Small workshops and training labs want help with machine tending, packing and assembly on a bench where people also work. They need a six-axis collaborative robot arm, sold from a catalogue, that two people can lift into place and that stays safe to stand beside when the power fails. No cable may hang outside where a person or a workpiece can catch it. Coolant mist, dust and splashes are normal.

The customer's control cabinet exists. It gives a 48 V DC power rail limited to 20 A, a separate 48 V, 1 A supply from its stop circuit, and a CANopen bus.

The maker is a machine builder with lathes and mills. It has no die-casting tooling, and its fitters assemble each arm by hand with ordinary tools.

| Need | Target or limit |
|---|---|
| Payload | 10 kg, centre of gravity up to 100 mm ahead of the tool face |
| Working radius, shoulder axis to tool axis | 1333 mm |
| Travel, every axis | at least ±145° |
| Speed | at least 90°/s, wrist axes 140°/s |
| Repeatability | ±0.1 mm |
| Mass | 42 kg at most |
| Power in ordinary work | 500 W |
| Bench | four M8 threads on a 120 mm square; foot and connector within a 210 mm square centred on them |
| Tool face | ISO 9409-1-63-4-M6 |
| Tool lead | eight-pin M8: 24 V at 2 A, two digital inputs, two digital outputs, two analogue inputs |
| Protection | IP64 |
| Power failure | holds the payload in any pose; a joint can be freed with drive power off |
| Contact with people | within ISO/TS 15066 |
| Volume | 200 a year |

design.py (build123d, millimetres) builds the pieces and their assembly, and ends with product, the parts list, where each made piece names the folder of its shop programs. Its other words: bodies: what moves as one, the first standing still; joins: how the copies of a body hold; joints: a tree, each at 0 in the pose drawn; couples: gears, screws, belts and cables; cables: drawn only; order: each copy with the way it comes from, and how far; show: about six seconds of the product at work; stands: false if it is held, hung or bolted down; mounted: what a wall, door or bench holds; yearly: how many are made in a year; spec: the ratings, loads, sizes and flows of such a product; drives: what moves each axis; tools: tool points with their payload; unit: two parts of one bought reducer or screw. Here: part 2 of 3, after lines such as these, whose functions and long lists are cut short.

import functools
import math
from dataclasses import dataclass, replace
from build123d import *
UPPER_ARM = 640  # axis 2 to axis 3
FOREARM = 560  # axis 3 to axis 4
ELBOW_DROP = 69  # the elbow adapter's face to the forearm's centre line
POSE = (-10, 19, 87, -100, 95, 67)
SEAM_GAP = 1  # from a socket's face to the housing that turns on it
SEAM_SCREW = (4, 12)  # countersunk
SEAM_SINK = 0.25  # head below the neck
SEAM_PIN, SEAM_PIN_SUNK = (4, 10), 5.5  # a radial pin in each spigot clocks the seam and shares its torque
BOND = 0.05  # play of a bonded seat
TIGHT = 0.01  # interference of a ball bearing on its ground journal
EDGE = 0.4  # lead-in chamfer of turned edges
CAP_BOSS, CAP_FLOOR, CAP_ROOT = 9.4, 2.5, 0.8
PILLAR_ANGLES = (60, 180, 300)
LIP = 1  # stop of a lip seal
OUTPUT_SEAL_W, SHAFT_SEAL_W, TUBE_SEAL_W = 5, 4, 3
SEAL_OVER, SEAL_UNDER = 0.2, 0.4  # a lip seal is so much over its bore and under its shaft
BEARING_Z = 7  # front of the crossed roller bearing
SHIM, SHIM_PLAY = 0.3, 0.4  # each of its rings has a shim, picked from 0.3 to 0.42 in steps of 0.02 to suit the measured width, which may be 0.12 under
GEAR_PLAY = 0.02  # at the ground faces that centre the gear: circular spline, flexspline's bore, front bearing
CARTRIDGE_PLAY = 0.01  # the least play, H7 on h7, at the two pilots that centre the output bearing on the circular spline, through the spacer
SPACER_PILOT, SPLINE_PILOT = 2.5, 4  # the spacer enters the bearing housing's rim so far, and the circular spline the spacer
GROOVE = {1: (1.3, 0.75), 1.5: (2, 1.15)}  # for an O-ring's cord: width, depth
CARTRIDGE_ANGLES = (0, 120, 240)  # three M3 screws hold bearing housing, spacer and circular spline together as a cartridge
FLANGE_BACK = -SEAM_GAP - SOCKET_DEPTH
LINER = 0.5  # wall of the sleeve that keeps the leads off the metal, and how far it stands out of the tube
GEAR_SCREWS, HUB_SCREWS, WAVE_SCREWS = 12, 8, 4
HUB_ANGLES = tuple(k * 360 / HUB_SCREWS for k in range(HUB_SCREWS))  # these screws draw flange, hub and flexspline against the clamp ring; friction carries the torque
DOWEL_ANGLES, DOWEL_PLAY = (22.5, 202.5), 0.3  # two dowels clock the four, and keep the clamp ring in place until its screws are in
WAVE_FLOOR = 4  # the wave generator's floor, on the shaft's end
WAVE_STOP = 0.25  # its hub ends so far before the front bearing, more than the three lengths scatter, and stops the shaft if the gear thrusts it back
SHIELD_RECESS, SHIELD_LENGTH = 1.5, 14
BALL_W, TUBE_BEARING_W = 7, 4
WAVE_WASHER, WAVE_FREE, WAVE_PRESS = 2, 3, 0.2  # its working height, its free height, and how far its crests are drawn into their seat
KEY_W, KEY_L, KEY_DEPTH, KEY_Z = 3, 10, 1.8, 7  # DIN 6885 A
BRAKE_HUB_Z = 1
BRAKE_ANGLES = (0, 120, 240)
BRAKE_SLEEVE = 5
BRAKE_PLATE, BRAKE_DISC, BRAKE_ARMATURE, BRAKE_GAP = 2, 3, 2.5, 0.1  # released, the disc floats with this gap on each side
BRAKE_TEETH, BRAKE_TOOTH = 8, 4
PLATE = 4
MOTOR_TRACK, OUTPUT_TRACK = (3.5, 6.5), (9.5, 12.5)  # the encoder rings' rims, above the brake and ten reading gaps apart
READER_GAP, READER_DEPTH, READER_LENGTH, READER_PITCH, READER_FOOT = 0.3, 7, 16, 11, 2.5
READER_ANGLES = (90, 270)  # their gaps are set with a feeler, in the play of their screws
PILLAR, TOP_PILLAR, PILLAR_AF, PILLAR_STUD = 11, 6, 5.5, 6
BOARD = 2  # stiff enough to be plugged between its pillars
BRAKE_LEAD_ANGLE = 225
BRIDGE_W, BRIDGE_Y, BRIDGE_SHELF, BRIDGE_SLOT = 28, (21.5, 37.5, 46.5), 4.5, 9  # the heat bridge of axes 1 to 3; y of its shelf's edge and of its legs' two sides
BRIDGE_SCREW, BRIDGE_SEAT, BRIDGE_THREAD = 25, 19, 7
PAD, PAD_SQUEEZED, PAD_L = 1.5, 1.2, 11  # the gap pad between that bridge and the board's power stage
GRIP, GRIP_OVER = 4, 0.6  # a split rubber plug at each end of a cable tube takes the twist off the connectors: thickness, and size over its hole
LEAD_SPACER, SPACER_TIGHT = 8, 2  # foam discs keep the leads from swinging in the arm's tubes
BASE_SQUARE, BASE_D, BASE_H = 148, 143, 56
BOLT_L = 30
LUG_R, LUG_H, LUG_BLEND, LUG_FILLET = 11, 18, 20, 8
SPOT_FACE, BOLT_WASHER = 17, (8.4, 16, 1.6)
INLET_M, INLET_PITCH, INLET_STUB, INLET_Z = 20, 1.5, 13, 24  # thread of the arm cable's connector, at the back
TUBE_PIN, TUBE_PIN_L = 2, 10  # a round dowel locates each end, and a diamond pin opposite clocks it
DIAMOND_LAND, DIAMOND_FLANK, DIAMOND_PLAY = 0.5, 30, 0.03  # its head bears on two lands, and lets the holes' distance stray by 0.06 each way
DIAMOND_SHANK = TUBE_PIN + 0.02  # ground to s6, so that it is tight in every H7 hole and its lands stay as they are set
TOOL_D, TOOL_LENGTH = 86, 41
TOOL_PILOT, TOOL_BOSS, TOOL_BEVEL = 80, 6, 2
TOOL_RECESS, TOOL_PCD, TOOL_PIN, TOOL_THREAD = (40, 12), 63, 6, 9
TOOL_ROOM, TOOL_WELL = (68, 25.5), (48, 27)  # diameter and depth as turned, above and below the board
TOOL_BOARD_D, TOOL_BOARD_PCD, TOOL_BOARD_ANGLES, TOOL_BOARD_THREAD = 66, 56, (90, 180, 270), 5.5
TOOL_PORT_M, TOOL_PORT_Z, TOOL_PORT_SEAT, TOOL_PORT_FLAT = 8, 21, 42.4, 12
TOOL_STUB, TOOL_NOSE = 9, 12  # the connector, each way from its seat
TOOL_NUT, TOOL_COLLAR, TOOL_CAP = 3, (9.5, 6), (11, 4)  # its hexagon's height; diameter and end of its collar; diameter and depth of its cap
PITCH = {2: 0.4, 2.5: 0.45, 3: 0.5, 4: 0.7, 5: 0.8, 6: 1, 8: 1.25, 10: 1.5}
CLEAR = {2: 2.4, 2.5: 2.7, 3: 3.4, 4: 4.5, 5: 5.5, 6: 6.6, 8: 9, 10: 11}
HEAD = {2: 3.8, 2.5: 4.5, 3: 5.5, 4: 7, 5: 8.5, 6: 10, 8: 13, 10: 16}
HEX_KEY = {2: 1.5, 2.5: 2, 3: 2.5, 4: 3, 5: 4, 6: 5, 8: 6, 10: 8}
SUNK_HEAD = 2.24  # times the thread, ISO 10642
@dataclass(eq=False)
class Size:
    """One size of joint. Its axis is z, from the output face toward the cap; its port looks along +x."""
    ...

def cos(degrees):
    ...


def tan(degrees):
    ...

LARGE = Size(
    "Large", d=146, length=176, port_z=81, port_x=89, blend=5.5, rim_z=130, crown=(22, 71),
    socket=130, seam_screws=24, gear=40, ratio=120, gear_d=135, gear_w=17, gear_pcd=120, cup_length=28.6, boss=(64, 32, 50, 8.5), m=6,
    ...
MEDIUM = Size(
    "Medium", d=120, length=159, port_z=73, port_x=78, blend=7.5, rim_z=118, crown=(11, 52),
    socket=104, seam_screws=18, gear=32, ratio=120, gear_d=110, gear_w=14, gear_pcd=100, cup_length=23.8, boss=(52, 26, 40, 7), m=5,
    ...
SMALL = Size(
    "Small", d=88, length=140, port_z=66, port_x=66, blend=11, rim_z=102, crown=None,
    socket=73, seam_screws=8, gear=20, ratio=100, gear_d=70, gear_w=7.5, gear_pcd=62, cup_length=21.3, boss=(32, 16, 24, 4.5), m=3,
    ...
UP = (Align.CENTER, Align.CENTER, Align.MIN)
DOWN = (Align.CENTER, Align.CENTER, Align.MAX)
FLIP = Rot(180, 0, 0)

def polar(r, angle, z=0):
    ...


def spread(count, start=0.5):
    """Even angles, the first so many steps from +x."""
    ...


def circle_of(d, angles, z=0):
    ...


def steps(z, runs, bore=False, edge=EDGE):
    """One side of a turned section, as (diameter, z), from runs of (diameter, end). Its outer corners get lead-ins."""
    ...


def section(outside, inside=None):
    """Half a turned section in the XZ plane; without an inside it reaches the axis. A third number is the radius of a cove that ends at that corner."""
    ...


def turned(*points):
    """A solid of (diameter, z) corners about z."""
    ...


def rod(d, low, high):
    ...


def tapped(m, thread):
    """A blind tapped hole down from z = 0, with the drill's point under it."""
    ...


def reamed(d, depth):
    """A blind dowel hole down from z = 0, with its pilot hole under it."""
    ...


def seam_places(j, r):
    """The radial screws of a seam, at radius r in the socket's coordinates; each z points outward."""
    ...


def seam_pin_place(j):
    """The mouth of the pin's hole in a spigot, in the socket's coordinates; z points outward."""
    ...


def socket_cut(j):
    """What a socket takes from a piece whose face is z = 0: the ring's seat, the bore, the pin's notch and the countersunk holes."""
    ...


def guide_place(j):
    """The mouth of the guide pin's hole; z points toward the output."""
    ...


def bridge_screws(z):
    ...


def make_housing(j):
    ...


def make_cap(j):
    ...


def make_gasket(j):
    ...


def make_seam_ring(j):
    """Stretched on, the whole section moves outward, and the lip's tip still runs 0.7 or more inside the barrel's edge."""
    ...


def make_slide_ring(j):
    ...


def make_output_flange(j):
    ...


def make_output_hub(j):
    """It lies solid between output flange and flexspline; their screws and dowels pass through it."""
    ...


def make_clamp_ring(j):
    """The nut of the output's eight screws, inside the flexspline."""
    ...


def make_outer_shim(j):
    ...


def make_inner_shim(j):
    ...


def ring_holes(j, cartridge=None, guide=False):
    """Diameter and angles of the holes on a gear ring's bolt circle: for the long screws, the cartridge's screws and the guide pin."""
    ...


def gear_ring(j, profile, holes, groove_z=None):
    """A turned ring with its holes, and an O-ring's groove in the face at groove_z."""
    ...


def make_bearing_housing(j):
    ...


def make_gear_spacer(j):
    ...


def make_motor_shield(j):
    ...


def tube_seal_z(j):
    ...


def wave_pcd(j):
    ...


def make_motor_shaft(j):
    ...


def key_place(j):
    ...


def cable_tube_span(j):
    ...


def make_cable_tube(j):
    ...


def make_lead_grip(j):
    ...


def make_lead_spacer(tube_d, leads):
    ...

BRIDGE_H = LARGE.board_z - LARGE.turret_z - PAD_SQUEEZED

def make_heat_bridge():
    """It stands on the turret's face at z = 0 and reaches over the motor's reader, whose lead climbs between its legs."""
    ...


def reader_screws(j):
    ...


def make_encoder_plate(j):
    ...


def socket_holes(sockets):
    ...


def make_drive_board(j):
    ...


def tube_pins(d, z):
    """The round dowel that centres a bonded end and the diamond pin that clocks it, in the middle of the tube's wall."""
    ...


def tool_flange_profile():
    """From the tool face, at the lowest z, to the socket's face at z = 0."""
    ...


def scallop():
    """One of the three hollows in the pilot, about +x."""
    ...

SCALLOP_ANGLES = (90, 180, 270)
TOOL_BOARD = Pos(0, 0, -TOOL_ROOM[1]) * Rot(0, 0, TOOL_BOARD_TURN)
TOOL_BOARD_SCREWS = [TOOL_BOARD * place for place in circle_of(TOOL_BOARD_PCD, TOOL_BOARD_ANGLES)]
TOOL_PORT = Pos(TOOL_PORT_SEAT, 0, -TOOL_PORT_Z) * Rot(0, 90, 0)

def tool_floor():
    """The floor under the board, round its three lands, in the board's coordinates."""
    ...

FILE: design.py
def make_tool_flange():
    with BuildPart() as flange:
        revolve(section(*tool_flange_profile()), Axis.Z)
        extrude(TOOL_BOARD * tool_floor(), TOOL_WELL[1] - TOOL_ROOM[1], dir=(0, 0, -1), mode=Mode.SUBTRACT)
        add(socket_cut(SMALL), mode=Mode.SUBTRACT)
        for angle in SCALLOP_ANGLES:
            extrude(Pos(0, 0, -TOOL_LENGTH) * Rot(0, 0, angle) * scallop(), TOOL_BOSS, dir=(0, 0, 1), mode=Mode.SUBTRACT)
        with Locations(*[p * FLIP for p in circle_of(TOOL_PCD, spread(4), -TOOL_LENGTH)]):
            add(tapped(6, TOOL_THREAD), mode=Mode.SUBTRACT)
        with Locations(Pos(TOOL_PCD / 2, 0, -TOOL_LENGTH) * FLIP):
            add(reamed(TOOL_PIN, TOOL_THREAD), mode=Mode.SUBTRACT)
        with Locations(*TOOL_BOARD_SCREWS):
            add(tapped(2.5, TOOL_BOARD_THREAD), mode=Mode.SUBTRACT)
        with Locations(TOOL_PORT):
            add(turned((TOOL_PORT_M, -12), (TOOL_PORT_M, 0), (TOOL_PORT_FLAT, 0), (TOOL_PORT_FLAT, 2)), mode=Mode.SUBTRACT)
    return flange.part


def tool_board_outline():
    with BuildSketch() as outline:
        Circle(TOOL_BOARD_D / 2)
        with Locations(*circle_of(TOOL_BOARD_PCD, TOOL_BOARD_ANGLES)):
            Circle(CLEAR[2.5] / 2, mode=Mode.SUBTRACT)
    return outline.sketch


def make_tool_board():
    with BuildPart() as board:
        extrude(tool_board_outline(), BOARD)
        for place, d in socket_holes(TOOL_SOCKETS):
            with Locations(place):
                Hole(d / 2)
    return board.part


# ================================================================ bought units, the gear set and the motor in their place along the joint's axis
def ring(outside, bore, low, high):
    with BuildPart() as part:
        revolve(section(steps(low, [(outside, high)]), [(bore, low), (bore, high)]), Axis.Z)
    return part.part


def make_circular_spline(j):
    """The fine teeth of the set are drawn as smooth faces."""
    front = j.spline_z - SPLINE_PILOT
    profile = steps(front, [(j.o_ring[0] - CARTRIDGE_PLAY, j.spline_z), (j.gear_d - GEAR_PLAY, j.shield_z)]), [(1.002 * j.teeth_d, z) for z in (front, j.shield_z)]
    return gear_ring(j, profile, ring_holes(j, 3, guide=True))


def make_flexspline(j):
    d, t, z = 0.993 * j.teeth_d, 0.012 * j.teeth_d, j.cup_z
    outside = [(j.boss[0], z), (j.boss[0], z + t / 2), (d - 8 * t, z + t / 2), (d - t, z + 4 * t), (d - t, j.spline_z - t), (d, j.spline_z), (d, j.shield_z)]
    inside = [(j.boss[1], z), (j.boss[1], z + j.boss[3]), (j.boss[0], z + j.boss[3]), (j.boss[0], z + 1.5 * t), (d - 9 * t, z + 1.5 * t), (d - 3 * t, z + 4.5 * t), (d - 3 * t, j.shield_z)]
    with BuildPart() as cup:
        revolve(section(outside, inside), Axis.Z)
        with Locations(*circle_of(j.boss[2], HUB_ANGLES)):
            Hole(CLEAR[j.hub_m] / 2, depth=j.length)
        with Locations(*circle_of(j.dowel[2], DOWEL_ANGLES)):
            Hole(j.dowel[0] / 2, depth=j.length)
    return cup.part


def make_wave_generator(j):
    """The cam with its thin ball bearing and a long ground hub, bored for a hollow shaft; its ellipse of a few tenths isn't drawn."""
    ball, mid, top = 0.07 * j.teeth_d, 0.82 * j.teeth_d, j.shield_z - 0.3
    end = j.shield_z + SHIELD_LENGTH - BALL_W - WAVE_STOP
    with BuildPart() as cam:
        add(ring(0.95 * j.teeth_d, j.shaft_bore, j.spline_z, top))
        add(turned((j.wave_hub, top), (j.wave_hub, end - 1), (j.wave_hub - EDGE, end)))
        add(rod(j.journal + GEAR_PLAY / 2, j.spline_z + WAVE_FLOOR, end), mode=Mode.SUBTRACT)
        with BuildSketch(Plane.XY.offset(top)):
            Circle(mid / 2 + 0.4 * ball)
            Circle(mid / 2 - 0.4 * ball, mode=Mode.SUBTRACT)
        extrude(amount=-j.gear_w / 2, mode=Mode.SUBTRACT)
        with Locations(*circle_of(mid, spread(23), top - j.gear_w / 2 + 0.2)):
            Sphere(ball / 2)
        with Locations(*circle_of(wave_pcd(j), spread(WAVE_SCREWS))):
            Hole(CLEAR[j.wave_screw[0]] / 2, depth=j.length)
    return cam.part


def make_roller_ring(j, outer):
    """A ring of the crossed roller bearing on z = 0; the rollers are drawn as a ridge on the inner one, and the outer one is split."""
    bore, outside, w, pitch, roller = j.roller
    p, h, c = pitch / 2, roller * 0.707, w / 2
    with BuildPart() as race:
        with BuildSketch(Plane.XZ):
            with BuildLine():
                if outer:
                    Polyline((p + 0.25, 0), (outside / 2, 0), (outside / 2, w), (p + 0.25, w), (p + 0.25, c + h), (p + 0.25 + h, c), (p + 0.25, c - h), close=True)
                else:
                    Polyline((bore / 2, 0), (p - 0.25, 0), (p - 0.25, c - h), (p, c - h), (p + h, c), (p, c + h), (p - 0.25, c + h), (p - 0.25, w), (bore / 2, w), close=True)
            make_face()
        revolve(axis=Axis.Z)
        chamfer(race.edges().filter_by(GeomType.CIRCLE).group_by(SortBy.RADIUS)[-1 if outer else 0], w * 0.05)
        with BuildSketch(Plane.XZ):
            with Locations((outside / 2, c)):
                Rectangle(0.8, w * 0.04)
        revolve(axis=Axis.Z, mode=Mode.SUBTRACT)
    return race.part


def make_ball_ring(bore, outside, width, outer):
    """A ring of a sealed ball bearing on z = 0; the seals go with the outer one, and the balls are drawn as a ridge on the inner one."""
    h, mid = outside - bore, width / 2
    edge, part = round(h / 30, 1), bore + 0.32 * h + 0.06 * outer
    track = [(part, mid - h / 6), (part + h / 3, mid), (part, mid + h / 6)]
    with BuildPart() as race:
        if outer:
            lip = outside - 0.32 * h
            revolve(section(steps(0, [(outside, width)], edge=edge), [(lip, 0), (lip, 0.3), (part, 0.3), *track, (part, width - 0.3), (lip, width - 0.3), (lip, width)]), Axis.Z)
        else:
            revolve(section([(part, 0), *track, (part, width)], steps(0, [(bore, width)], bore=True, edge=edge)), Axis.Z)
    return race.part


def make_lip_seal(shaft, outside, width):
    """A slim rotary shaft seal on z = 0, open toward the grease at +z."""
    shaft, outside = shaft - SEAL_UNDER, outside + SEAL_OVER
    h = outside - shaft
    corners = [(0.93, 0), (1, 0.1), (1, 1), (0.72, 1), (0.72, 0.28), (0.36, 0.28), (0.36, 0.9), (0.2, 0.95), (0, 0.72), (0.18, 0.28), (0.2, 0)]
    with BuildPart() as seal:
        with BuildSketch(Plane.XZ):
            with BuildLine():
                Polyline([((shaft + a * h) / 2, b * width) for a, b in corners], close=True)
            make_face()
        revolve(axis=Axis.Z)
    return seal.part


def make_o_ring(bore, cord):
    with BuildPart() as o_ring:
        Torus((bore + cord) / 2, cord / 2)
    return o_ring.part


def make_wave_washer(j):
    outside, (sheet, waves) = j.ball[1] - 0.4, j.wave_washer
    wave = (WAVE_WASHER + WAVE_PRESS - sheet) / 2
    rims = [Edge.make_spline([polar(d / 2, a, wave * (1 + cos(waves * a))) for a in spread(12 * waves, 0)], periodic=True) for d in (outside - 5.2, outside)]
    with BuildPart() as washer:
        extrude(Face.make_surface_from_curves(*rims), amount=sheet, dir=(0, 0, 1))
    return washer.part


def make_stator(j):
    """The laminations, with slots that open to the bore."""
    outside, stack, bore, _, _, slots = j.motor
    with BuildPart() as stator:
        with BuildSketch(Plane.XY.offset(j.stack_z)):
            Circle(outside / 2)
            Circle(bore / 2, mode=Mode.SUBTRACT)
            with PolarLocations(bore / 2 - 1, slots):
                Rectangle((outside - bore) / 2 - 1.5, slot_width(j), align=(Align.MIN, Align.CENTER), mode=Mode.SUBTRACT)
        extrude(amount=stack)
    return stator.part


def slot_width(j):
    return round(1.3 * j.motor[2] / j.motor[5], 1)


def make_windings(j):
    outside, stack, bore, _, tall, slots = j.motor
    with BuildPart() as windings:
        add(ring(outside - 4.6, bore + 2.6, j.stack_z - tall, j.stack_z))
        add(ring(outside - 4.6, bore + 2.6, j.stack_end, j.stack_end + tall))
        with BuildSketch(Plane.XY.offset(j.stack_z)):
            with PolarLocations(bore / 2 + 1.5, slots):
                Rectangle((outside - bore) / 2 - 4.5, slot_width(j) - 0.4, align=(Align.MIN, Align.CENTER))
        extrude(amount=stack)
    return windings.part


def make_rotor(j):
    _, stack, bore, seat, _, slots = j.motor
    with BuildPart() as rotor:
        add(ring(bore - 1.2, seat, j.stack_z, j.stack_end))
        with Locations((0, 0, j.stack_z)):
            with PolarLocations(bore / 2 - 0.6, slots + 2 * (slots // 12)):
                Box(4, 0.5, stack, align=UP, mode=Mode.SUBTRACT)  # between the magnets
    return rotor.part


DISC_Z = BRAKE_PLATE + BRAKE_GAP
ARMATURE_Z = DISC_Z + BRAKE_DISC + BRAKE_GAP


def make_brake_body(j):
    """Back plate, three sleeves and the coil body with its springs, on z = 0."""
    outside, length, pcd, _ = j.brake
    with BuildPart() as body:
        add(ring(outside, j.tail + 7, 0, BRAKE_PLATE))
        add(ring(outside, j.tail + 7, ARMATURE_Z + BRAKE_ARMATURE, length))
        with Locations(*circle_of(pcd, BRAKE_ANGLES)):
            Cylinder(BRAKE_SLEEVE / 2, length, align=UP)
            Hole(CLEAR[3] / 2)
    return body.part


def make_brake_armature(j):
    with BuildPart() as armature:
        add(ring(j.brake[0] - 0.5, j.tail + 7, ARMATURE_Z, ARMATURE_Z + BRAKE_ARMATURE))
        with Locations(*circle_of(j.brake[2], BRAKE_ANGLES)):
            Hole(BRAKE_SLEEVE / 2 + 0.2, depth=j.brake[1])
    return armature.part


def brake_splines(j, play=0):
    with BuildSketch() as splines:
        Circle((j.tail + 4 + play) / 2)
        with PolarLocations(j.tail / 2, BRAKE_TEETH):
            Rectangle(2 * j.tail / 5, BRAKE_TOOTH + play)
        Circle((j.tail + 6 + play) / 2, mode=Mode.INTERSECT)
    return splines.sketch


def make_brake_hub(j):
    """Keyed to the shaft; the disc slides along its splines."""
    with BuildPart() as hub:
        with BuildSketch(Plane.XY.offset(BRAKE_HUB_Z)):
            add(brake_splines(j))
            Circle(j.tail / 2, mode=Mode.SUBTRACT)
            Rectangle(j.tail / 2 + 1.4, KEY_W, align=(Align.MAX, Align.CENTER), mode=Mode.SUBTRACT)
        extrude(amount=j.brake[3] - BRAKE_HUB_Z)
    return hub.part


def make_brake_disc(j):
    """The lined disc, drawn released."""
    with BuildPart() as disc:
        with BuildSketch(Plane.XY.offset(DISC_Z)):
            Circle((j.brake[2] - BRAKE_SLEEVE - 2) / 2)
            add(brake_splines(j, BOND), mode=Mode.SUBTRACT)
        extrude(amount=BRAKE_DISC)
    return disc.part


def make_motor_track(j):
    """The motor encoder's magnet ring, with z = 0 on the brake's back; its hub holds the brake's."""
    with BuildPart() as track:
        add(ring(j.tail + 5, j.tail + BOND / 2, j.brake[3] - j.brake[1], MOTOR_TRACK[1] - 1))
        add(ring(j.track, j.tail + BOND / 2, *MOTOR_TRACK))
    return track.part


def make_output_track(j):
    """The output encoder's magnet ring; its hub stops on the inner ring of the tube's bearing."""
    with BuildPart() as track:
        add(ring(j.track, j.tube[0], *OUTPUT_TRACK))
        revolve(section(*([(d, MOTOR_TRACK[1]), (d, OUTPUT_TRACK[0])] for d in (j.tube[0] + 1.6, j.tube[0]))), Axis.Z)
    return track.part


def make_reader(j, track):
    """An encoder's reader at +x: a foot for two screws, a post that stands back, and a head that faces its own ring only."""
    low, back = max(track[0], PLATE), (Align.MAX, Align.CENTER, Align.MIN)
    with BuildPart() as reader:
        with Locations((j.track / 2 + READER_GAP + READER_DEPTH, 0, PLATE)):
            Box(READER_DEPTH - 1, READER_LENGTH, READER_FOOT, align=back)
            Box(READER_DEPTH / 2, 6, max(track[1] - PLATE, 4), align=back)
            with Locations((0, 0, low - PLATE)):
                Box(READER_DEPTH, 6, track[1] - low, align=back)
        with Locations(*reader_screws(j)):
            Hole(CLEAR[2] / 2, depth=2 * PILLAR)
    return reader.part


def make_liner(j):
    with BuildPart() as liner:
        with BuildSketch(Plane.XY.offset(j.grip_z + GRIP + LINER)):
            Circle((j.tube[1] - BOND) / 2)
            Circle(j.tube[1] / 2 - LINER, mode=Mode.SUBTRACT)
        extrude(amount=liner_length(j))
    return liner.part


def liner_length(j):
    return round(cable_tube_span(j)[1] - j.grip_z - GRIP, 1)


def make_gap_pad():
    with BuildPart() as pad:
        Box(BRIDGE_W, PAD_L, PAD, align=(Align.CENTER, Align.MIN, Align.MIN))
    return pad.part


def make_key():
    with BuildPart() as key:
        with BuildSketch():
            SlotOverall(KEY_L, KEY_W)
        extrude(amount=KEY_W)
    return key.part


def pillar_thread(length):
    return min(PILLAR_STUD, length - 1.5)


def make_pillar(length):
    undercut = 1.5 * PITCH[3]
    with BuildPart() as pillar:
        Cylinder(0.59 * PILLAR_AF, length, align=UP)
        chamfer(pillar.edges().filter_by(GeomType.CIRCLE), 0.08 * PILLAR_AF)
        with BuildSketch():
            RegularPolygon(PILLAR_AF / 2, 6, major_radius=False, rotation=30)
        extrude(amount=length, mode=Mode.INTERSECT)
        with Locations((0, 0, length)):
            Cylinder(3 / 2, pillar_thread(length), align=DOWN, mode=Mode.SUBTRACT)
        Cylinder(3 / 2 - 0.65 * PITCH[3], undercut, align=DOWN)
        with Locations((0, 0, -undercut)):
            Cylinder(3 / 2, PILLAR_STUD - undercut, align=DOWN)
        chamfer(pillar.edges().group_by(Axis.Z)[0], 0.6 * PITCH[3])
    return pillar.part


def make_pin(d, length):
    """ISO 2338."""
    return turned((0.8 * d, 0), (d, 0.1 * d), (d, length - 0.1 * d), (0.8 * d, length))


def make_diamond_pin():
    """A round shank, and a relieved head whose two lands look along x, square to the line from the round dowel."""
    head, half = TUBE_PIN - DIAMOND_PLAY, TUBE_PIN_L / 2
    tip = math.sqrt(head**2 - DIAMOND_LAND**2) / 2 + DIAMOND_LAND / 2 / tan(DIAMOND_FLANK)
    with BuildPart() as pin:
        add(turned((0.8 * TUBE_PIN, 0), (DIAMOND_SHANK, EDGE), (DIAMOND_SHANK, half), (head, half), (head, TUBE_PIN_L - EDGE), (head - EDGE, TUBE_PIN_L)))
        with BuildSketch(Plane.XY.offset(half)):
            Circle(TUBE_PIN)
            Polygon((tip, 0), (0, tip * tan(DIAMOND_FLANK)), (-tip, 0), (0, -tip * tan(DIAMOND_FLANK)), align=None, mode=Mode.SUBTRACT)
        extrude(amount=half, mode=Mode.SUBTRACT)
    return pin.part


def make_bolt_washer():
    with BuildPart() as washer:
        Cylinder(BOLT_WASHER[1] / 2, BOLT_WASHER[2], align=UP)
        Hole(BOLT_WASHER[0] / 2)
    return washer.part


def make_dowel(d, length):
    """ISO 8734, m6, with its lead at z = 0."""
    lead, size = {2.5: 0.4, 4: 0.63, 5: 0.8}[d], d + TIGHT
    with BuildPart() as dowel:
        add(turned((size - 2 * lead * tan(15), 0), (size, lead), (size, length)))
        fillet(dowel.edges().sort_by(Axis.Z)[-1], 0.08 * d)
    return dowel.part


def make_screw(standard, m, length):
    """Socket screws with a cap, button or countersunk head."""
    tip, head = 0.12 * m, SUNK_HEAD * m
    top = {
        "ISO4762": [(m, 0), (HEAD[m], 0), (HEAD[m], 0.9 * m), (0.9 * HEAD[m], m)],
        "ISO7380": [(m, 0), (1.9 * m, 0), (1.9 * m, 0.1 * m), (1.6 * m, 0.35 * m), (0.85 * m, 0.55 * m)],
        "ISO10642": [(m, (m - head) / 2), (head, 0)],
    }[standard]
    with BuildPart() as screw:
        revolve(section([(m - 2 * tip, -length), (m, tip - length), *top]), Axis.Z)
        with BuildSketch(Plane.XY.offset(top[-1][1])):
            RegularPolygon((HEX_KEY[m] - 0.5 * (standard != "ISO4762")) / 2, 6, major_radius=False)
        extrude(amount=-(0.55 if standard == "ISO4762" else 0.42) * m, mode=Mode.SUBTRACT)
    return screw.part


@dataclass(frozen=True)
class Connector:
    """A socket and its keyed plug. The mouth is at the origin, on the board's top, and the leads leave along +x."""

    name: str
    sold_as: str
    poles: int
    pitch: float
    width: float
    depth: float
    height: float
    plug_width: float
    plug_out: float
    holes: tuple = ()  # the larger ones that it needs in the board, its poles' first: x, y, diameter


MEGA_2 = Connector("Arm power", "Mega-Fit, single row, latching, crimped, 23 A", 2, 5.7, 12.7, 14, 8, 12, 10, tuple((-12, y, 1.9) for y in (-2.85, 2.85)))
MEGA_3 = Connector("Arm motor", MEGA_2.sold_as, 3, 5.7, 18.4, 14, 8, 17.7, 10, tuple((-12, y, 1.9) for y in (-5.7, 0, 5.7)))
MICRO_2 = Connector("Wrist power", "Micro-Fit+, single row, latching, crimped, 13 A", 2, 3, 9.7, 9.9, 4.4, 6.9, 7, (*[(-8.9, y, 1.3) for y in (-1.5, 1.5)], (-4.6, 0, 3)))
MICRO_3 = Connector("Wrist motor", MICRO_2.sold_as, 3, 3, 12.7, 9.9, 4.4, 9.9, 7, (*[(-8.9, y, 1.3) for y in (-3, 0, 3)], MICRO_2.holes[-1]))
MICRO_TOOL = replace(MICRO_2, name="Tool power", sold_as="Micro-Fit 3.0 43650-0210, surface mount with two clips, latching, crimped, 8.5 A", holes=tuple((-4.6, y, 2.41) for y in (-3.65, 3.65)))
BASE_COUPLING = Connector("Base coupling", "2 power and 3 signal contacts, latching, crimped, 23 A", 5, 3.5, 20, 16, 8, 18, 10)
ELBOW_COUPLING = Connector("Elbow coupling", "2 power and 3 signal contacts, latching, crimped, 13 A", 5, 2.4, 14, 12, 6, 12, 8)
GH_2 = Connector("Signal", "JST GH, latching, 1 A", 2, 1.25, 5.8, 4.1, 4.3, 3.8, 3)
GH_3 = Connector("Bus", GH_2.sold_as, 3, 1.25, 7, 4.1, 4.3, 5, 3)
SH_4 = Connector("Encoder", "JST SH, 1 A", 4, 1, 6, 4.3, 2.9, 5, 2)
PH_8 = Connector("Tool lead", "JST PH, 2 A", 8, 2, 19.9, 7.6, 5.5, 17.8, 2.5)


def plug_nose(c):
    """One corner is cut off, as a key."""
    with BuildPart() as nose:
        with Locations((0, 0, c.height / 2)):
            Box(round(0.4 * c.depth, 1), c.plug_width - 1.2, c.height - 1.2, align=(Align.MAX, Align.CENTER, Align.CENTER))
        chamfer(nose.edges().filter_by(Axis.X).sort_by(Axis((0, 0, 0), (0, 1, 1)))[-1], c.height / 4)
    return nose.part


def make_socket(c):  # its solder pins and the latch are left off
    with BuildPart() as socket:
        Box(c.depth, c.width, c.height, align=(Align.MAX, Align.CENTER, Align.MIN))
        add(plug_nose(c), mode=Mode.SUBTRACT)
    return socket.part


def make_plug(c):
    with BuildPart() as plug:
        with Locations((0, 0, c.height / 2)):
            Box(c.plug_out, c.plug_width, c.height - 0.4, align=(Align.MIN, Align.CENTER, Align.CENTER))
        chamfer(plug.edges().filter_by(Axis.X), 0.4)
        add(plug_nose(c))
    return plug.part

def make_inlet():
    """M23 panel connector: two power contacts, earth, the bus pair and the safe supply."""
    with BuildPart() as inlet:
        revolve(section([(INLET_M, -INLET_STUB), (INLET_M, 0), (23, 0), (23, 18)]), Axis.Z)
        with BuildSketch():
            RegularPolygon(25 / 2, 6, major_radius=False)
        extrude(amount=4)
        add(rod(19, 8, 18), mode=Mode.SUBTRACT)
        with Locations(*circle_of(11, spread(6), 8)):
            Cylinder(1, 7, align=UP)
    return inlet.part


def make_tool_socket():
    """M8 panel connector with eight contacts."""
    with BuildPart() as socket:
        add(rod(TOOL_PORT_M, -TOOL_STUB, TOOL_NOSE))
        add(ring(TOOL_COLLAR[0], TOOL_PORT_M, TOOL_NUT - 1, TOOL_COLLAR[1]))
        with BuildSketch():
            RegularPolygon(10 / 2, 6, major_radius=False, rotation=30)
        extrude(amount=TOOL_NUT)
        add(rod(6.4, TOOL_NOSE - 6, TOOL_NOSE), mode=Mode.SUBTRACT)
        with Locations(*circle_of(4, spread(7), TOOL_NOSE - 6), Pos(0, 0, TOOL_NOSE - 6)):
            Cylinder(0.3, 4.5, align=UP)
    return socket.part


def make_tool_cap():
    with BuildPart() as cap:
        add(rod(TOOL_CAP[0], TOOL_NOSE - TOOL_CAP[1], TOOL_NOSE + 1.2))
        fillet(cap.edges().sort_by(Axis.Z)[-1], 1)
        add(rod(TOOL_PORT_M, 0, TOOL_NOSE), mode=Mode.SUBTRACT)
    return cap.part


# ================================================================ where the joints stand
def facing(socket):
    """The output of a joint that sits in this socket."""
    return socket * Pos(0, 0, SEAM_GAP)


def turn(angle):
    return Rot(0, 0, angle)


def behind(output):
    """The socket that this output sits in."""
    return output * Pos(0, 0, -SEAM_GAP)


FOOT = Pos(0, 0, BOLT_L - BOLT_WASHER[2] - LUG_H)  # the top of the bench plate that the four bolts go into
BASE_SOCKET = FOOT * Pos(0, 0, BASE_H)
OUT_1 = facing(BASE_SOCKET)
CASE_1 = OUT_1 * turn(POSE[0] - 90)
OUT_2 = facing(CASE_1 * LARGE.port)
CASE_2 = OUT_2 * turn(180 - POSE[1])
CASE_3 = CASE_2 * Pos(UPPER_ARM, 0, LARGE.port_z - MEDIUM.port_z) * turn(180)
OUT_3 = CASE_3 * turn(180 - POSE[2])
CASE_4 = behind(OUT_3) * Pos(FOREARM, 0, SMALL.port_z - ELBOW_DROP) * Rot(0, 180, 0)
OUT_4 = CASE_4 * turn(180 + POSE[3])
CASE_5 = behind(OUT_4) * SMALL.port.inverse()
OUT_5 = CASE_5 * turn(POSE[4])
CASE_6 = behind(OUT_5) * SMALL.port.inverse()
OUT_6 = CASE_6 * turn(POSE[5])
ELBOW, TOOL = behind(OUT_3), behind(OUT_6)


@dataclass(eq=False)
class Joint:
    name: str
    size: Size
    case: Location
    output: Location
    case_link: str
    output_link: str
    sense: int  # 1 where the axis counts right-handed about the joint's z
    twist: float  # of the output against the case, about z, from the middle of the travel
    coupling: Connector = None  # on the output flange, where its leads don't end under the next cap

    def __post_init__(self):
        self.outlet = self.case * turn(self.twist)  # the grip in the output flange: in the middle of the travel it stands as the board's does


LINKS = ("base", "shoulder", "upper arm", "forearm", "wrist 1", "wrist 2", "tool flange")
JOINTS = (
    Joint("axis 1", LARGE, CASE_1, OUT_1, "shoulder", "base", 1, -POSE[0], BASE_COUPLING),
    Joint("axis 2", LARGE, CASE_2, OUT_2, "upper arm", "shoulder", -1, POSE[1]),
    Joint("axis 3", MEDIUM, CASE_3, OUT_3, "upper arm", "forearm", -1, -POSE[2], ELBOW_COUPLING),
    Joint("axis 4", SMALL, CASE_4, OUT_4, "forearm", "wrist 1", 1, POSE[3]),
    Joint("axis 5", SMALL, CASE_5, OUT_5, "wrist 1", "wrist 2", 1, POSE[4]),
    Joint("axis 6", SMALL, CASE_6, OUT_6, "wrist 2", "tool flange", 1, POSE[5]),
)

# ================================================================ leads, and the sockets that they go to
ARM_LEADS, WRIST_LEADS = (3, 3, 2.4), (1.9, 1.9, 2)  # plus, minus, three-core bus lead; 2.5 and 1.3 mm2, finely stranded for torsion
CENTRE_LEADS = {LARGE: ARM_LEADS, MEDIUM: WRIST_LEADS, SMALL: WRIST_LEADS}
PHASE_LEAD = {LARGE: 2.4, MEDIUM: 2.4, SMALL: 1.4}
ENCODER_LEAD, BRAKE_LEAD, TOOL_LEAD = 1.4, 1, 0.9
BEND = 3.15  # diameters
NOTCH_LEAD = 1.2  # the light leads climb so far inside a board's rim
SLACK = 0.5  # straight lead between two bends
CENTRE_PLUGS = {LARGE: (-14.5, -22, -19), MEDIUM: (-14.5, -22, -19), SMALL: (-9, -14, -14)}  # beyond the leads' loops: x and y of the power plug, y of the bus plug
TOOL_PLUGS = {"centre power": (-2.5, 0), "centre bus": (-6.5, -10), "tool": (23.5, 0)}


def socket_for(c, place):
    """A connector and the place of its mouth, from the place where its leads leave the plug."""
    return c, place * Pos(-c.plug_out, 0)


def centre_sockets(j):
    """Neither faces the middle, so that their leads lie in loops and the plugs can be drawn."""
    x, y, bus_y = CENTRE_PLUGS[j]
    bus = Pos(2 * BEND * CENTRE_LEADS[j][2] + SLACK, bus_y) * turn(90)
    return {"centre power": socket_for(MEGA_2 if j is LARGE else MICRO_2, Pos(x, y) * turn(180)), "centre bus": socket_for(GH_3, bus)}


def drive_sockets(j):
    """Power and bus run through the board either way."""
    power, motor, beside = (MICRO_2, MICRO_3, 12.5) if j is SMALL else (MEGA_2, MEGA_3, 16.8)
    edge, rim = j.board_edge + 2, j.board_d / 2 - NOTCH_LEAD
    return {
        **centre_sockets(j), "port power": socket_for(power, Pos(edge, 0)), "port bus": socket_for(GH_3, Pos(edge - 1, -11.5)),
        "motor": socket_for(motor, Pos(edge, beside)), "brake": socket_for(GH_2, turn(BRAKE_LEAD_ANGLE) * Pos(rim - BEND * BRAKE_LEAD - 0.1, 0)),
        **{f"{side} encoder": socket_for(SH_4, turn(angle) * Pos(rim - BEND * ENCODER_LEAD - 0.1, 0)) for side, angle in zip(("motor", "output"), READER_ANGLES)},
    }


def coupling_place(joint):
    """The mouth of the socket on an output flange, outside the screws' heads, in the outlet's coordinates."""
    j = joint.size
    return Pos(0, -(j.boss[2] + j.head_room[0] + joint.coupling.width) / 2 - 2, FLANGE_BACK) * FLIP


TOOL_SOCKETS = {name: socket_for(c, Pos(place)) for (name, place), c in zip(TOOL_PLUGS.items(), (MICRO_TOOL, GH_3, PH_8))}

# ================================================================ the parts list: every copy with its place, link, joins and step
PIECES, SHAPES, PLACES, JOINS, ORDER = {}, {}, {}, [], []
BODIES = {link: [] for link in LINKS}
ORANGE, BLACK, SILVER = "#d9601f paint", "#1a1a1a plastic", "aluminium"
AL_6061, AL_7075, AL_CAST = "aluminium 6061-T6", "aluminium 7075-T6", "aluminium A356"  # the castings come from the foundry solution treated and aged to T6


def at(place, x=0, y=0, z=0):
    return [round(v, 3) for v in (place * Pos(x, y, z)).position]


def way(place, x=0, y=0, z=1):
    return [round(v, 6) for v in (place * Pos(x, y, z)).position - place.position]


def fit(name, entry, shape, link, *places):
    """Adds copies of a piece to a link and gives their names. shape: its function, then that function's sizes."""
    PIECES.setdefault(name, entry)
    SHAPES.setdefault(name, shape)
    had = PLACES.setdefault(name, [])
    names = [f"{name}-{len(had) + k + 1}" for k in range(len(places))]
    had += places
    BODIES.setdefault(link, []).extend(names)
    return names


def made(name, material, finish, shape, link, *places):
    return fit(name, {"folder": name.lower().replace(" ", "_"), "material": material, "finish": finish}, shape, link, *places)


def bought(name, sold_as, material, finish, grams, shape, link, *places, **more):
    return fit(name, {"bought": sold_as, "material": material, "finish": finish, "grams": grams, **more}, shape, link, *places)


def screws(m, length, link, places, standard="ISO4762", finish="blackened steel"):
    name = {"ISO4762": "Cap screw", "ISO10642": "Countersunk screw"}[standard]
    return fit(f"{name} M{m}x{length}", {"bought": f"{standard} M{m}x{length}", "finish": finish}, (make_screw, standard, m, length), link, *places)


def thread(male, m, start, end, pitch=None, place=Pos()):
    return {"male": male, "d": m, "pitch": pitch or PITCH[m], "from": at(place, z=start), "to": at(place, z=end)}


def pillars(length, link, places):
    threads = [thread(True, 3, -1.5 * PITCH[3], -PILLAR_STUD), thread(False, 3, length, length - pillar_thread(length))]
    sold_as = f"male-female hexagon standoff M3 x {length} + {PILLAR_STUD}, {PILLAR_AF} across flats, brass"
    return bought(f"Pillar M3x{length}", sold_as, "brass", "brass", round(0.3 + 0.185 * length, 2), (make_pillar, length), link, *places, threads=threads)


def ball_bearing(number, bore, outside, width, grams, outer_link, inner_link, place):
    sold_as = f"thin section bearing {number}-2RS, {bore} x {outside} x {width}"
    outer = bought(f"Bearing {number} outer ring", sold_as, "bearing steel", "ground steel", round(0.6 * grams, 1), (make_ball_ring, bore, outside, width, True), outer_link, place)
    return outer + bought(f"Bearing {number} inner ring", sold_as, "bearing steel", "ground steel", round(0.4 * grams, 1), (make_ball_ring, bore, outside, width, False), inner_link, place)


def lip_seal(shaft, outside, width, link, place):
    sold_as = f"rotary shaft seal {shaft} x {outside} x {width}, slim, nbr"
    return bought(f"Lip seal {shaft}x{outside}", sold_as, "rubber NBR", "black rubber", round((outside**2 - shaft**2) * width / 650, 1), (make_lip_seal, shaft, outside, width), link, place)


def o_ring(bore, cord, link, place):
    return fit(f"O-ring {bore}x{cord:g}", {"bought": f"ORING {bore}x{cord:g}"}, (make_o_ring, bore, cord), link, place)


def pins(name, d, length, host, link, *places):
    """Dowel pins that are pressed into the host."""
    names = fit(name, {"bought": f"ISO2338 {d}x{length}"}, (make_pin, d, length), link, *places)
    join("press", *[(pin, host[0]) for pin in names])
    return names


def seam_pin(j, socket, spigot, link):
    """The step that presses the radial pin into the spigot that will sit in this socket."""
    place = socket * seam_pin_place(j)
    return put(pins("Seam pin", *SEAM_PIN, spigot, link, place * Pos(0, 0, -SEAM_PIN_SUNK)), way(place), 8)


def put(names, direction=None, travel=None):
    return {"put": names, "from": direction, "travel": travel} if direction else {"put": names}


def group(name, *its_steps):
    ORDER.append({"group": name, "steps": list(its_steps)})
    return [f"@{name}"]


def join(how, *pairs):
    JOINS.extend([a, b, how] for a, b in pairs)


def fit_connector(c, sold_as, link, mouth):
    """A socket, and the step that pushes its plug in."""
    body = "white plastic" if "JST" in c.sold_as else BLACK
    socket_grams, plug_grams = (round(size * c.height / 600, 2) for size in (0.75 * c.width * c.depth, c.plug_width * (c.plug_out + 0.25 * c.depth)))
    socket = bought(f"{c.name} socket", sold_as, "brass contacts in nylon", body, socket_grams, (make_socket, c), link, mouth)
    plug = bought(f"{c.name} plug", sold_as, "brass contacts in nylon", body, plug_grams, (make_plug, c), link, mouth)
    return socket, {"put": plug, "path": [way(mouth, round(0.4 * c.depth + 0.5, 1), 0, 0), way(mouth, z=40)]}


def fit_board(name, shape, link, place, sockets):
    """A board, the group of it with its sockets soldered on, and the steps that push the plugs in."""
    board, top = made(name, "FR4", "green", shape, link, place), place * Pos(0, 0, BOARD)
    pairs = [fit_connector(c, f"board socket with its keyed plug, {c.poles} poles, {c.sold_as}", link, top * mouth) for c, mouth in sockets.values()]
    soldered = [socket[0] for socket, _ in pairs]
    join("solder", *[(socket, board[0]) for socket in soldered])
    return board, group(f"{board[0]} with sockets", put(board), put(soldered, way(top), 8)), [plugging for _, plugging in pairs]


def fit_coupling(joint, flange):
    """The steps that stick a joint's socket on its output flange, and push the next link's plug in."""
    mouth = joint.outlet * coupling_place(joint)
    socket, plugging = fit_connector(joint.coupling, f"wire-to-wire socket on a self-adhesive foot, with its keyed plug, {joint.coupling.sold_as}", joint.output_link, mouth)
    join("glue", (socket[0], flange[0]))
    return [put(socket, way(mouth), 10), plugging]


def close_seam(j, socket, link):
    """The steps that fasten a spigot in this socket, screw by screw."""
    places = [socket * p for p in seam_places(j, j.neck / 2 - SEAM_SINK)]
    names = screws(*SEAM_SCREW, link, places, "ISO10642")
    return [put([name], way(place), 14) for name, place in zip(names, places)]


def seam_ring(j, socket, link, host):
    ring = made(f"{j.name} seam ring", "rubber NBR", "black rubber", (make_seam_ring, j), link, socket)
    join("press", (ring[0], host))  # it holds by its stretch
    return {"put": ring, "in_place": "threaded"}  # it is slipped over one side before the seam is shut, and drawn over the screws after


# Ratings of each size: N m, kN and grams. The drives limit the peak torque by their current, and the windings' heat by its square over time.
# The output's screws, grade 12.9, are drawn up to 25, 20 and 8 kN: at a friction of 0.15 they carry 750, 480 and 115 N m, more than peak torque and brake.
# The gear's long screws are drawn up to 9, 6.3 and 2.2 kN, which shears their threads in the housing, A356 in temper T6, with 62 MPa at most.
# Each brake holds twice what weight and payload ask of it, or more. Gears, motors, brakes and encoders are ordered to these sizes.
RATINGS = {
    LARGE: dict(gear=382, gear_grams=(850, 340, 425), roller=(27.7, 199.7, 150.3), motor=4.0, amps=18, motor_grams=(420, 300, 400), peak=400, brake=(5, 290, 55, 25, 20), ball=(6806, 25), tube=(6703, 4)),
    MEDIUM: dict(gear=178, gear_grams=(445, 178, 225), roller=(20.9, 156.8, 113.2), motor=1.9, amps=11.5, motor_grams=(228, 160, 130), peak=250, brake=(3.2, 290, 55, 25, 20), ball=(6806, 25), tube=(6703, 4)),
    SMALL: dict(gear=52, gear_grams=(130, 56, 73), roller=(8.36, 70.7, 49.3), motor=0.42, amps=4.4, motor_grams=(69, 43, 40), peak=70, brake=(0.8, 150, 30, 9, 14), ball=(6804, 18), tube=(6700, 1.5)),
}
GEAR_EFFICIENCY = 0.7
DRIVE_BOARDS = {LARGE: "Arm drive board", MEDIUM: "Elbow drive board", SMALL: "Wrist drive board"}


def cool_board(turret, link):
    """The steps that lead the power stage's heat from the board's underside into the housing."""
    bridge = made("Arm heat bridge", AL_6061, SILVER, (make_heat_bridge,), link, turret)
    fixings = screws(3, BRIDGE_SCREW, link, [turret * p for p in bridge_screws(BRIDGE_SEAT)])
    sold_as = f"thermal gap pad {BRIDGE_W} x {PAD_L} x {PAD}, self-adhesive, insulating, 5 W/m K"
    pad = bought("Gap pad", sold_as, "silicone", "grey rubber", 1.4, (make_gap_pad,), link, turret * Pos(0, BRIDGE_Y[0], BRIDGE_H))
    join("glue", (pad[0], bridge[0]))
    return [put(bridge, way(turret), 45), put(fixings, way(turret), 45), put(pad, way(turret), 15)]


def build_module(joint):
    """Fits one joint module and notes its steps. Large and medium joints share encoders and encoder plate.
    All screws into metal take thread locker; anaerobic sealant on the faces of clamp ring, hub and output flange shuts their holes against the grease.
    Both rings of the roller bearing are measured, and their shims picked to suit. The cartridge's rings are gauged, and paired to 0.02 of play at most.
    The spindle goes in on a mandrel through the rear bore, with its shield as the front guide, so that the magnets keep off the stator.
    The gear's long screws are drawn up crosswise in three rounds while the motor turns slowly, so that the wave generator centres the shield."""
    j, case, output, data = joint.size, joint.case, joint.output, RATINGS[joint.size]
    fixed, out, fast = joint.case_link, joint.output_link, f"{joint.name} rotor"
    name, back, front, far = j.name, way(case), way(case, z=-1), j.length
    kin, shared = ("Wrist", SMALL) if j is SMALL else ("Arm", LARGE)

    def up(z):
        return case * Pos(0, 0, z)

    # output bearing and gear
    gear = f"strain wave reducer, hollow high-torque cup component set {j.gear}, {j.ratio} to 1, {data['gear']} N m"
    roller = "crossed roller bearing {} x {} x {}, split outer ring, {} kN".format(*j.roller[:3], data["roller"][0])
    bearing_housing = made(f"{name} bearing housing", AL_6061, SILVER, (make_bearing_housing, j), fixed, case)
    output_seal = lip_seal(*j.output_seal, OUTPUT_SEAL_W, fixed, up(LIP))
    rollers = bought(f"{name} roller bearing outer ring", roller, "bearing steel", "ground steel", data["roller"][1], (make_roller_ring, j, True), fixed, up(BEARING_Z))
    rollers += bought(f"{name} roller bearing inner ring", roller, "bearing steel", "ground steel", data["roller"][2], (make_roller_ring, j, False), out, output * Pos(0, 0, BEARING_Z))
    outer_shim = made(f"{name} outer shim", "stainless steel 304", "stainless steel", (make_outer_shim, j), fixed, up(BEARING_Z + j.roller[2]))
    inner_shim = made(f"{name} inner shim", "stainless steel 304", "stainless steel", (make_inner_shim, j), out, output * Pos(0, 0, BEARING_Z - SHIM))
    sunk = GROOVE[j.o_ring[1]][1] / 2
    o_rings = [o_ring(bore, j.o_ring[1], fixed, up(z)) for bore, z in ((j.roller[1], j.spacer_z - sunk), (j.o_ring[0], j.spline_z - sunk), (j.o_ring[0], j.shield_z + sunk))]
    hub = made(f"{name} output hub", AL_7075, SILVER, (make_output_hub, j), out, output)
    pin, long, circle = j.dowel
    sold_as, places = f"hardened dowel pin {pin} m6 x {long}, steel, ISO 8734", [output * p for p in circle_of(circle, DOWEL_ANGLES, j.dowel_z)]
    dowels = bought(f"Hardened dowel {pin}x{long}", sold_as, "hardened steel, 60 HRC", "ground steel", round(pin**2 * long / 162.2, 2), (make_dowel, pin, long), out, *places)
    spacer = made(f"{name} gear spacer", AL_6061, SILVER, (make_gear_spacer, j), fixed, case)
    threads = [thread(False, 3, j.spline_z, j.shield_z, place=place) for place in circle_of(j.gear_pcd, CARTRIDGE_ANGLES)]
    spline = bought(f"{name} circular spline", gear, "cast iron", "grey steel", data["gear_grams"][0], (make_circular_spline, j), fixed, case, threads=threads)
    cartridge_screws = screws(3, j.screws[3], fixed, [case * p * FLIP for p in circle_of(j.gear_pcd, CARTRIDGE_ANGLES, j.rebate_z)])
    cup = bought(f"{name} flexspline", gear, "alloy steel", "bright steel", data["gear_grams"][1], (make_flexspline, j), out, output)
    clamp = made(f"{name} clamp ring", "structural steel S355", "blackened steel", (make_clamp_ring, j), out, output * Pos(0, 0, j.clamp_z))
    tube = made(f"{name} cable tube", "stainless steel 304", "stainless steel", (make_cable_tube, j), out, output)
    sold_as = f"thin-walled nylon sleeve {j.tube[1]} x {j.tube[1] - 2 * LINER:g}, {liner_length(j):g} long"
    liner = bought(f"{name} cable liner", sold_as, "PA6", "white plastic", round(j.tube[1] * liner_length(j) / 610, 1), (make_liner, j), out, output)
    gearing = group(
        f"{joint.name} gear", put(bearing_housing), put(output_seal, back, 25), put(rollers, back, 20), put(outer_shim, back, 10), put(o_rings[0], back, 10), put(hub, back, 20),
        put(dowels, back, 30), put(spacer, back, 15), put(o_rings[1], back, 10), put(cup, back, 35), put(clamp, back, 50), put(spline, back, 25), put(cartridge_screws, front, 60),
    )

    # motor
    motor = "frameless torque motor {} x {}, bore {}, {} N m, 48 V, {} A".format(*j.motor[:2], j.motor[3], data["motor"], data["amps"])
    housing = made(f"{name} housing", AL_CAST, ORANGE, (make_housing, j), fixed, case)
    guide = pins(f"{kin} guide pin", *j.guide[:2], housing, fixed, case * guide_place(j) * Pos(0, 0, -j.guide[2]))
    stator = bought(f"{name} motor stator", motor, "laminated silicon steel", "steel", data["motor_grams"][0], (make_stator, j), fixed, case)
    stator += bought(f"{name} motor windings", motor, "copper, potted", "copper", data["motor_grams"][1], (make_windings, j), fixed, case)
    rotor = bought(f"{name} motor rotor", motor, "steel ring with neodymium magnets", "nickel", data["motor_grams"][2], (make_rotor, j), fast, case)
    shaft = made(f"{name} motor shaft", "alloy steel 42CrMo4", "bright steel", (make_motor_shaft, j), fast, case)
    sold_as = "wave spring washer for a {} mm bearing seat, {} thick, {} waves, free height {}".format(j.ball[1], *j.wave_washer, WAVE_FREE)
    washer = bought(f"{kin} wave washer", sold_as, "spring steel", "bright steel", round(j.ball[1] / 41, 1), (make_wave_washer, shared), fixed, up(j.wall_z + BALL_W), flexible=True)
    front_bearing, rear_bearing = (ball_bearing(data["ball"][0], *j.ball, BALL_W, data["ball"][1], fixed, fast, up(z)) for z in (j.stack_z - 1 - BALL_W, j.wall_z))
    tube_bearing = ball_bearing(data["tube"][0], j.tube[0], j.tube[2], TUBE_BEARING_W, data["tube"][1], fast, out, up(j.plate_z + MOTOR_TRACK[1] - TUBE_BEARING_W))
    tube_seal = lip_seal(j.tube[0], j.tube[3], TUBE_SEAL_W, fast, up(tube_seal_z(j) + TUBE_SEAL_W) * FLIP)
    shield = made(f"{name} motor shield", AL_6061, SILVER, (make_motor_shield, j), fixed, case)
    shaft_seal = lip_seal(j.wave_hub, j.shaft_seal, SHAFT_SEAL_W, fixed, up(j.shield_z + SHIELD_RECESS + LIP + SHAFT_SEAL_W) * FLIP)
    cam = bought(f"{name} wave generator", gear, "bearing steel", "bright steel", data["gear_grams"][2], (make_wave_generator, j), fast, case)
    cam_screws = screws(*j.wave_screw, fast, [case * p * FLIP for p in circle_of(wave_pcd(j), spread(WAVE_SCREWS), j.spline_z)])
    end_plate = group(f"{joint.name} shield", put(shield), put(shaft_seal, back, 15), put(o_rings[2], front, 10))
    spindle = group(
        f"{joint.name} spindle", put(shaft), put(rotor, front, 60), put(front_bearing, front, 40), put(rear_bearing, back, 50), put(tube_seal, back, 12), put(tube_bearing, back, 8),
        put(end_plate, front, 40), put(cam, front, 35), put(cam_screws, front, 15),
    )
    gear_screws = screws(j.m, j.screws[0], fixed, [case * p * FLIP for p in circle_of(j.gear_pcd, spread(GEAR_SCREWS), j.rebate_z)])
    flange = made(f"{name} output flange", AL_7075, "black anodised aluminium", (make_output_flange, j), out, output)
    flange_screws = screws(j.hub_m, j.screws[1], out, [output * p * FLIP for p in circle_of(j.boss[2], HUB_ANGLES, j.flange_seat)])
    coupling = fit_coupling(joint, flange) if joint.coupling else []
    slide = made(f"{name} slide ring", "PTFE", "white plastic", (make_slide_ring, j), out, behind(output))

    # brake, encoders and drive
    key = bought("Parallel key", f"parallel key DIN6885 A {KEY_W} x {KEY_W} x {KEY_L}, steel C45", "steel C45", "bright steel", 0.66, (make_key,), fast, case * key_place(j))
    held = MEDIUM if joint is JOINTS[0] else j  # axis 1 carries no weight, and the large brake would overload the seam at the top of the upper arm
    torque, *grams = RATINGS[held]["brake"]
    sold_as = f"slim spring-applied brake {torque} N m, 24 V to release, 12 V to hold, 0.5 A, bore {j.tail}, {j.brake[0]} x {j.brake[1]}"
    brake = bought(f"{held.name} brake body", sold_as, "mild steel S235", "zinc steel", grams[0], (make_brake_body, held), fixed, up(j.brake_z))
    brake += bought(f"{held.name} brake armature", sold_as, "mild steel S235", "nitrided grey steel", grams[1], (make_brake_armature, held), fixed, up(j.brake_z))
    brake += bought(f"{held.name} brake disc", sold_as, "steel disc with linings", "black linings", grams[2], (make_brake_disc, held), fast, up(j.brake_z))
    brake += bought(f"{held.name} brake hub", sold_as, "steel C45", "bright steel", grams[3], (make_brake_hub, held), fast, up(j.brake_z))
    plate = made(f"{kin} encoder plate", "aluminium 5052-H32", SILVER, (make_encoder_plate, shared), fixed, up(j.plate_z))
    brake_screws = screws(3, j.screws[2], fixed, [case * p for p in circle_of(j.brake[2], BRAKE_ANGLES, j.plate_z + PLATE)])
    tracks, readers, reader_fixings = [], [], []
    for side, kind, shape, span, link, angle in (("motor", "absolute 14 bit, SSI", make_motor_track, MOTOR_TRACK, fast, READER_ANGLES[0]), ("output", "absolute 19 bit, SSI", make_output_track, OUTPUT_TRACK, out, READER_ANGLES[1])):
        sold_as, place = f"slim magnetic encoder ring and reader {j.track}, {kind}, 3.3 V", up(j.plate_z) * turn(angle)
        tracks += bought(f"{kin} {side} encoder ring", sold_as, "mild steel S235", "black magnetic rim on steel", j.track / 2, (shape, shared), link, up(j.plate_z))
        readers += bought(f"{kin} {side} encoder reader", sold_as, "potted circuit board", "dark green plastic", 2, (make_reader, shared, span), fixed, place)
        reader_fixings += screws(2, 5, fixed, [place * Pos(x, y, PLATE + READER_FOOT) for x, y in reader_screws(j)])
    low, high = (pillars(length, fixed, [case * p for p in circle_of(2 * j.pillar_r, PILLAR_ANGLES, z)]) for length, z in ((PILLAR, j.plate_z + PLATE), (TOP_PILLAR, j.board_z + BOARD)))
    bare, board, plugging = fit_board(DRIVE_BOARDS[j], (make_drive_board, j), fixed, up(j.board_z), drive_sockets(j))
    cooling = [] if j is SMALL else cool_board(up(j.turret_z), fixed)
    places = ((out, joint.outlet * Pos(0, 0, j.grip_z)), (fixed, up(j.board_z + BOARD - GRIP)))
    grips = [made(f"{name} lead grip", "rubber NBR", "black rubber", (make_lead_grip, j), link, place) for link, place in places]

    # The cable tube goes in from the back, through its bearing, which centres it while the adhesive cures.
    joint.module = group(
        joint.name, put(housing), put(guide, front, 90), put(stator, front, far), put(washer, front, far), put(spindle, front, far), put(gearing, front, far), put(gear_screws, front, 90),
        put(tube, back, far), put(liner, front, far + 20), put(inner_shim, front, 10), put(flange, front, 15), put(flange_screws, front, 60), put(slide, front, 15), seam_pin(j, behind(output), flange, out),
        put(key, way(case, -1, 0, 0), j.r), put(brake, back, 50), put(plate, back, 35), put(brake_screws, back, 55), put(tracks[:1], back, 40), put(tracks[1:], back, 30),
        put(readers, back, 30), put(reader_fixings, back, 30), *cooling, put(low, back, 35), put(board, back, 20), put(high, back, 25), put(grips[1], back, 15), put(grips[0], front, 15), *coupling,
    )
    join("glue", (stator[0], housing[0]), (rotor[0], shaft[0]), (tube[0], hub[0]), (liner[0], tube[0]))
    join("press", (grips[0][0], flange[0]), (grips[1][0], bare[0]))
    # retaining compound of medium strength, which lets go warm
    join("glue", (front_bearing[0], shield[0]), (tube_bearing[0], shaft[0]), (tube_bearing[1], tube[0]), (tracks[0], shaft[0]), (tracks[1], tube[0]))
    join("press", (output_seal[0], bearing_housing[0]), (shaft_seal[0], shield[0]), (tube_seal[0], shaft[0]), (front_bearing[1], shaft[0]), (rear_bearing[1], shaft[0]))

    # the cap goes on last, when the leads are plugged
    gasket = made(f"{name} cap gasket", "foam", "black rubber", (make_gasket, j), fixed, case * j.rim.location)
    join("glue", (gasket[0], housing[0]))
    cap = made(f"{name} cap", "PC-ABS", BLACK, (make_cap, j), fixed, case)
    sold_as, places = "sealing screw M3 x 6, button head with an O-ring under it, locking patch", [case * p for p in circle_of(2 * j.pillar_r, PILLAR_ANGLES, j.boss_z + CAP_FLOOR)]
    cap_screws = bought("Sealing screw M3x6", sold_as, "stainless steel", "blackened steel", 0.5, (make_screw, "ISO7380", 3, 6), fixed, *places, threads=[thread(True, 3, 0, -6)])
    joint.closing = [*plugging, put(gasket, back, 90), put(cap, back, 90), put(cap_screws, back, 25)]
    joint.housing, joint.motor, joint.mesh = housing[0], stator[:1] + rotor, cam + cup


def bond(tube, end, d, place, link):
    """A round dowel and a diamond pin between a tube and an end that is bonded into it. Both are pressed into the end first."""
    first, second = (place * p for p in tube_pins(d, -TUBE_PIN_L / 2))
    sold_as = f"diamond locating pin {TUBE_PIN} x {TUBE_PIN_L}, shank ground to s6, relieved head {TUBE_PIN - DIAMOND_PLAY:g}, hardened steel"
    diamond = bought("Diamond pin", sold_as, "hardened steel, 60 HRC", "ground steel", 0.2, (make_diamond_pin,), link, second)
    join("glue", (tube[0], end[0]))
    join("press", (diamond[0], end[0]))
    return pins("Dowel pin", TUBE_PIN, TUBE_PIN_L, end, link, first) + diamond


def lead_spacers(name, tube, d, length, leads, place, link):
    """The step that pushes two foam discs to the thirds of a tube."""
    discs = made(name, "foam", "dark grey rubber", (make_lead_spacer, d, leads), link, *[place * Pos(0, 0, k * length / 3 - LEAD_SPACER / 2) for k in (1, 2)])
    join("press", *[(disc, tube[0]) for disc in discs])
    return put(discs, way(place), length)
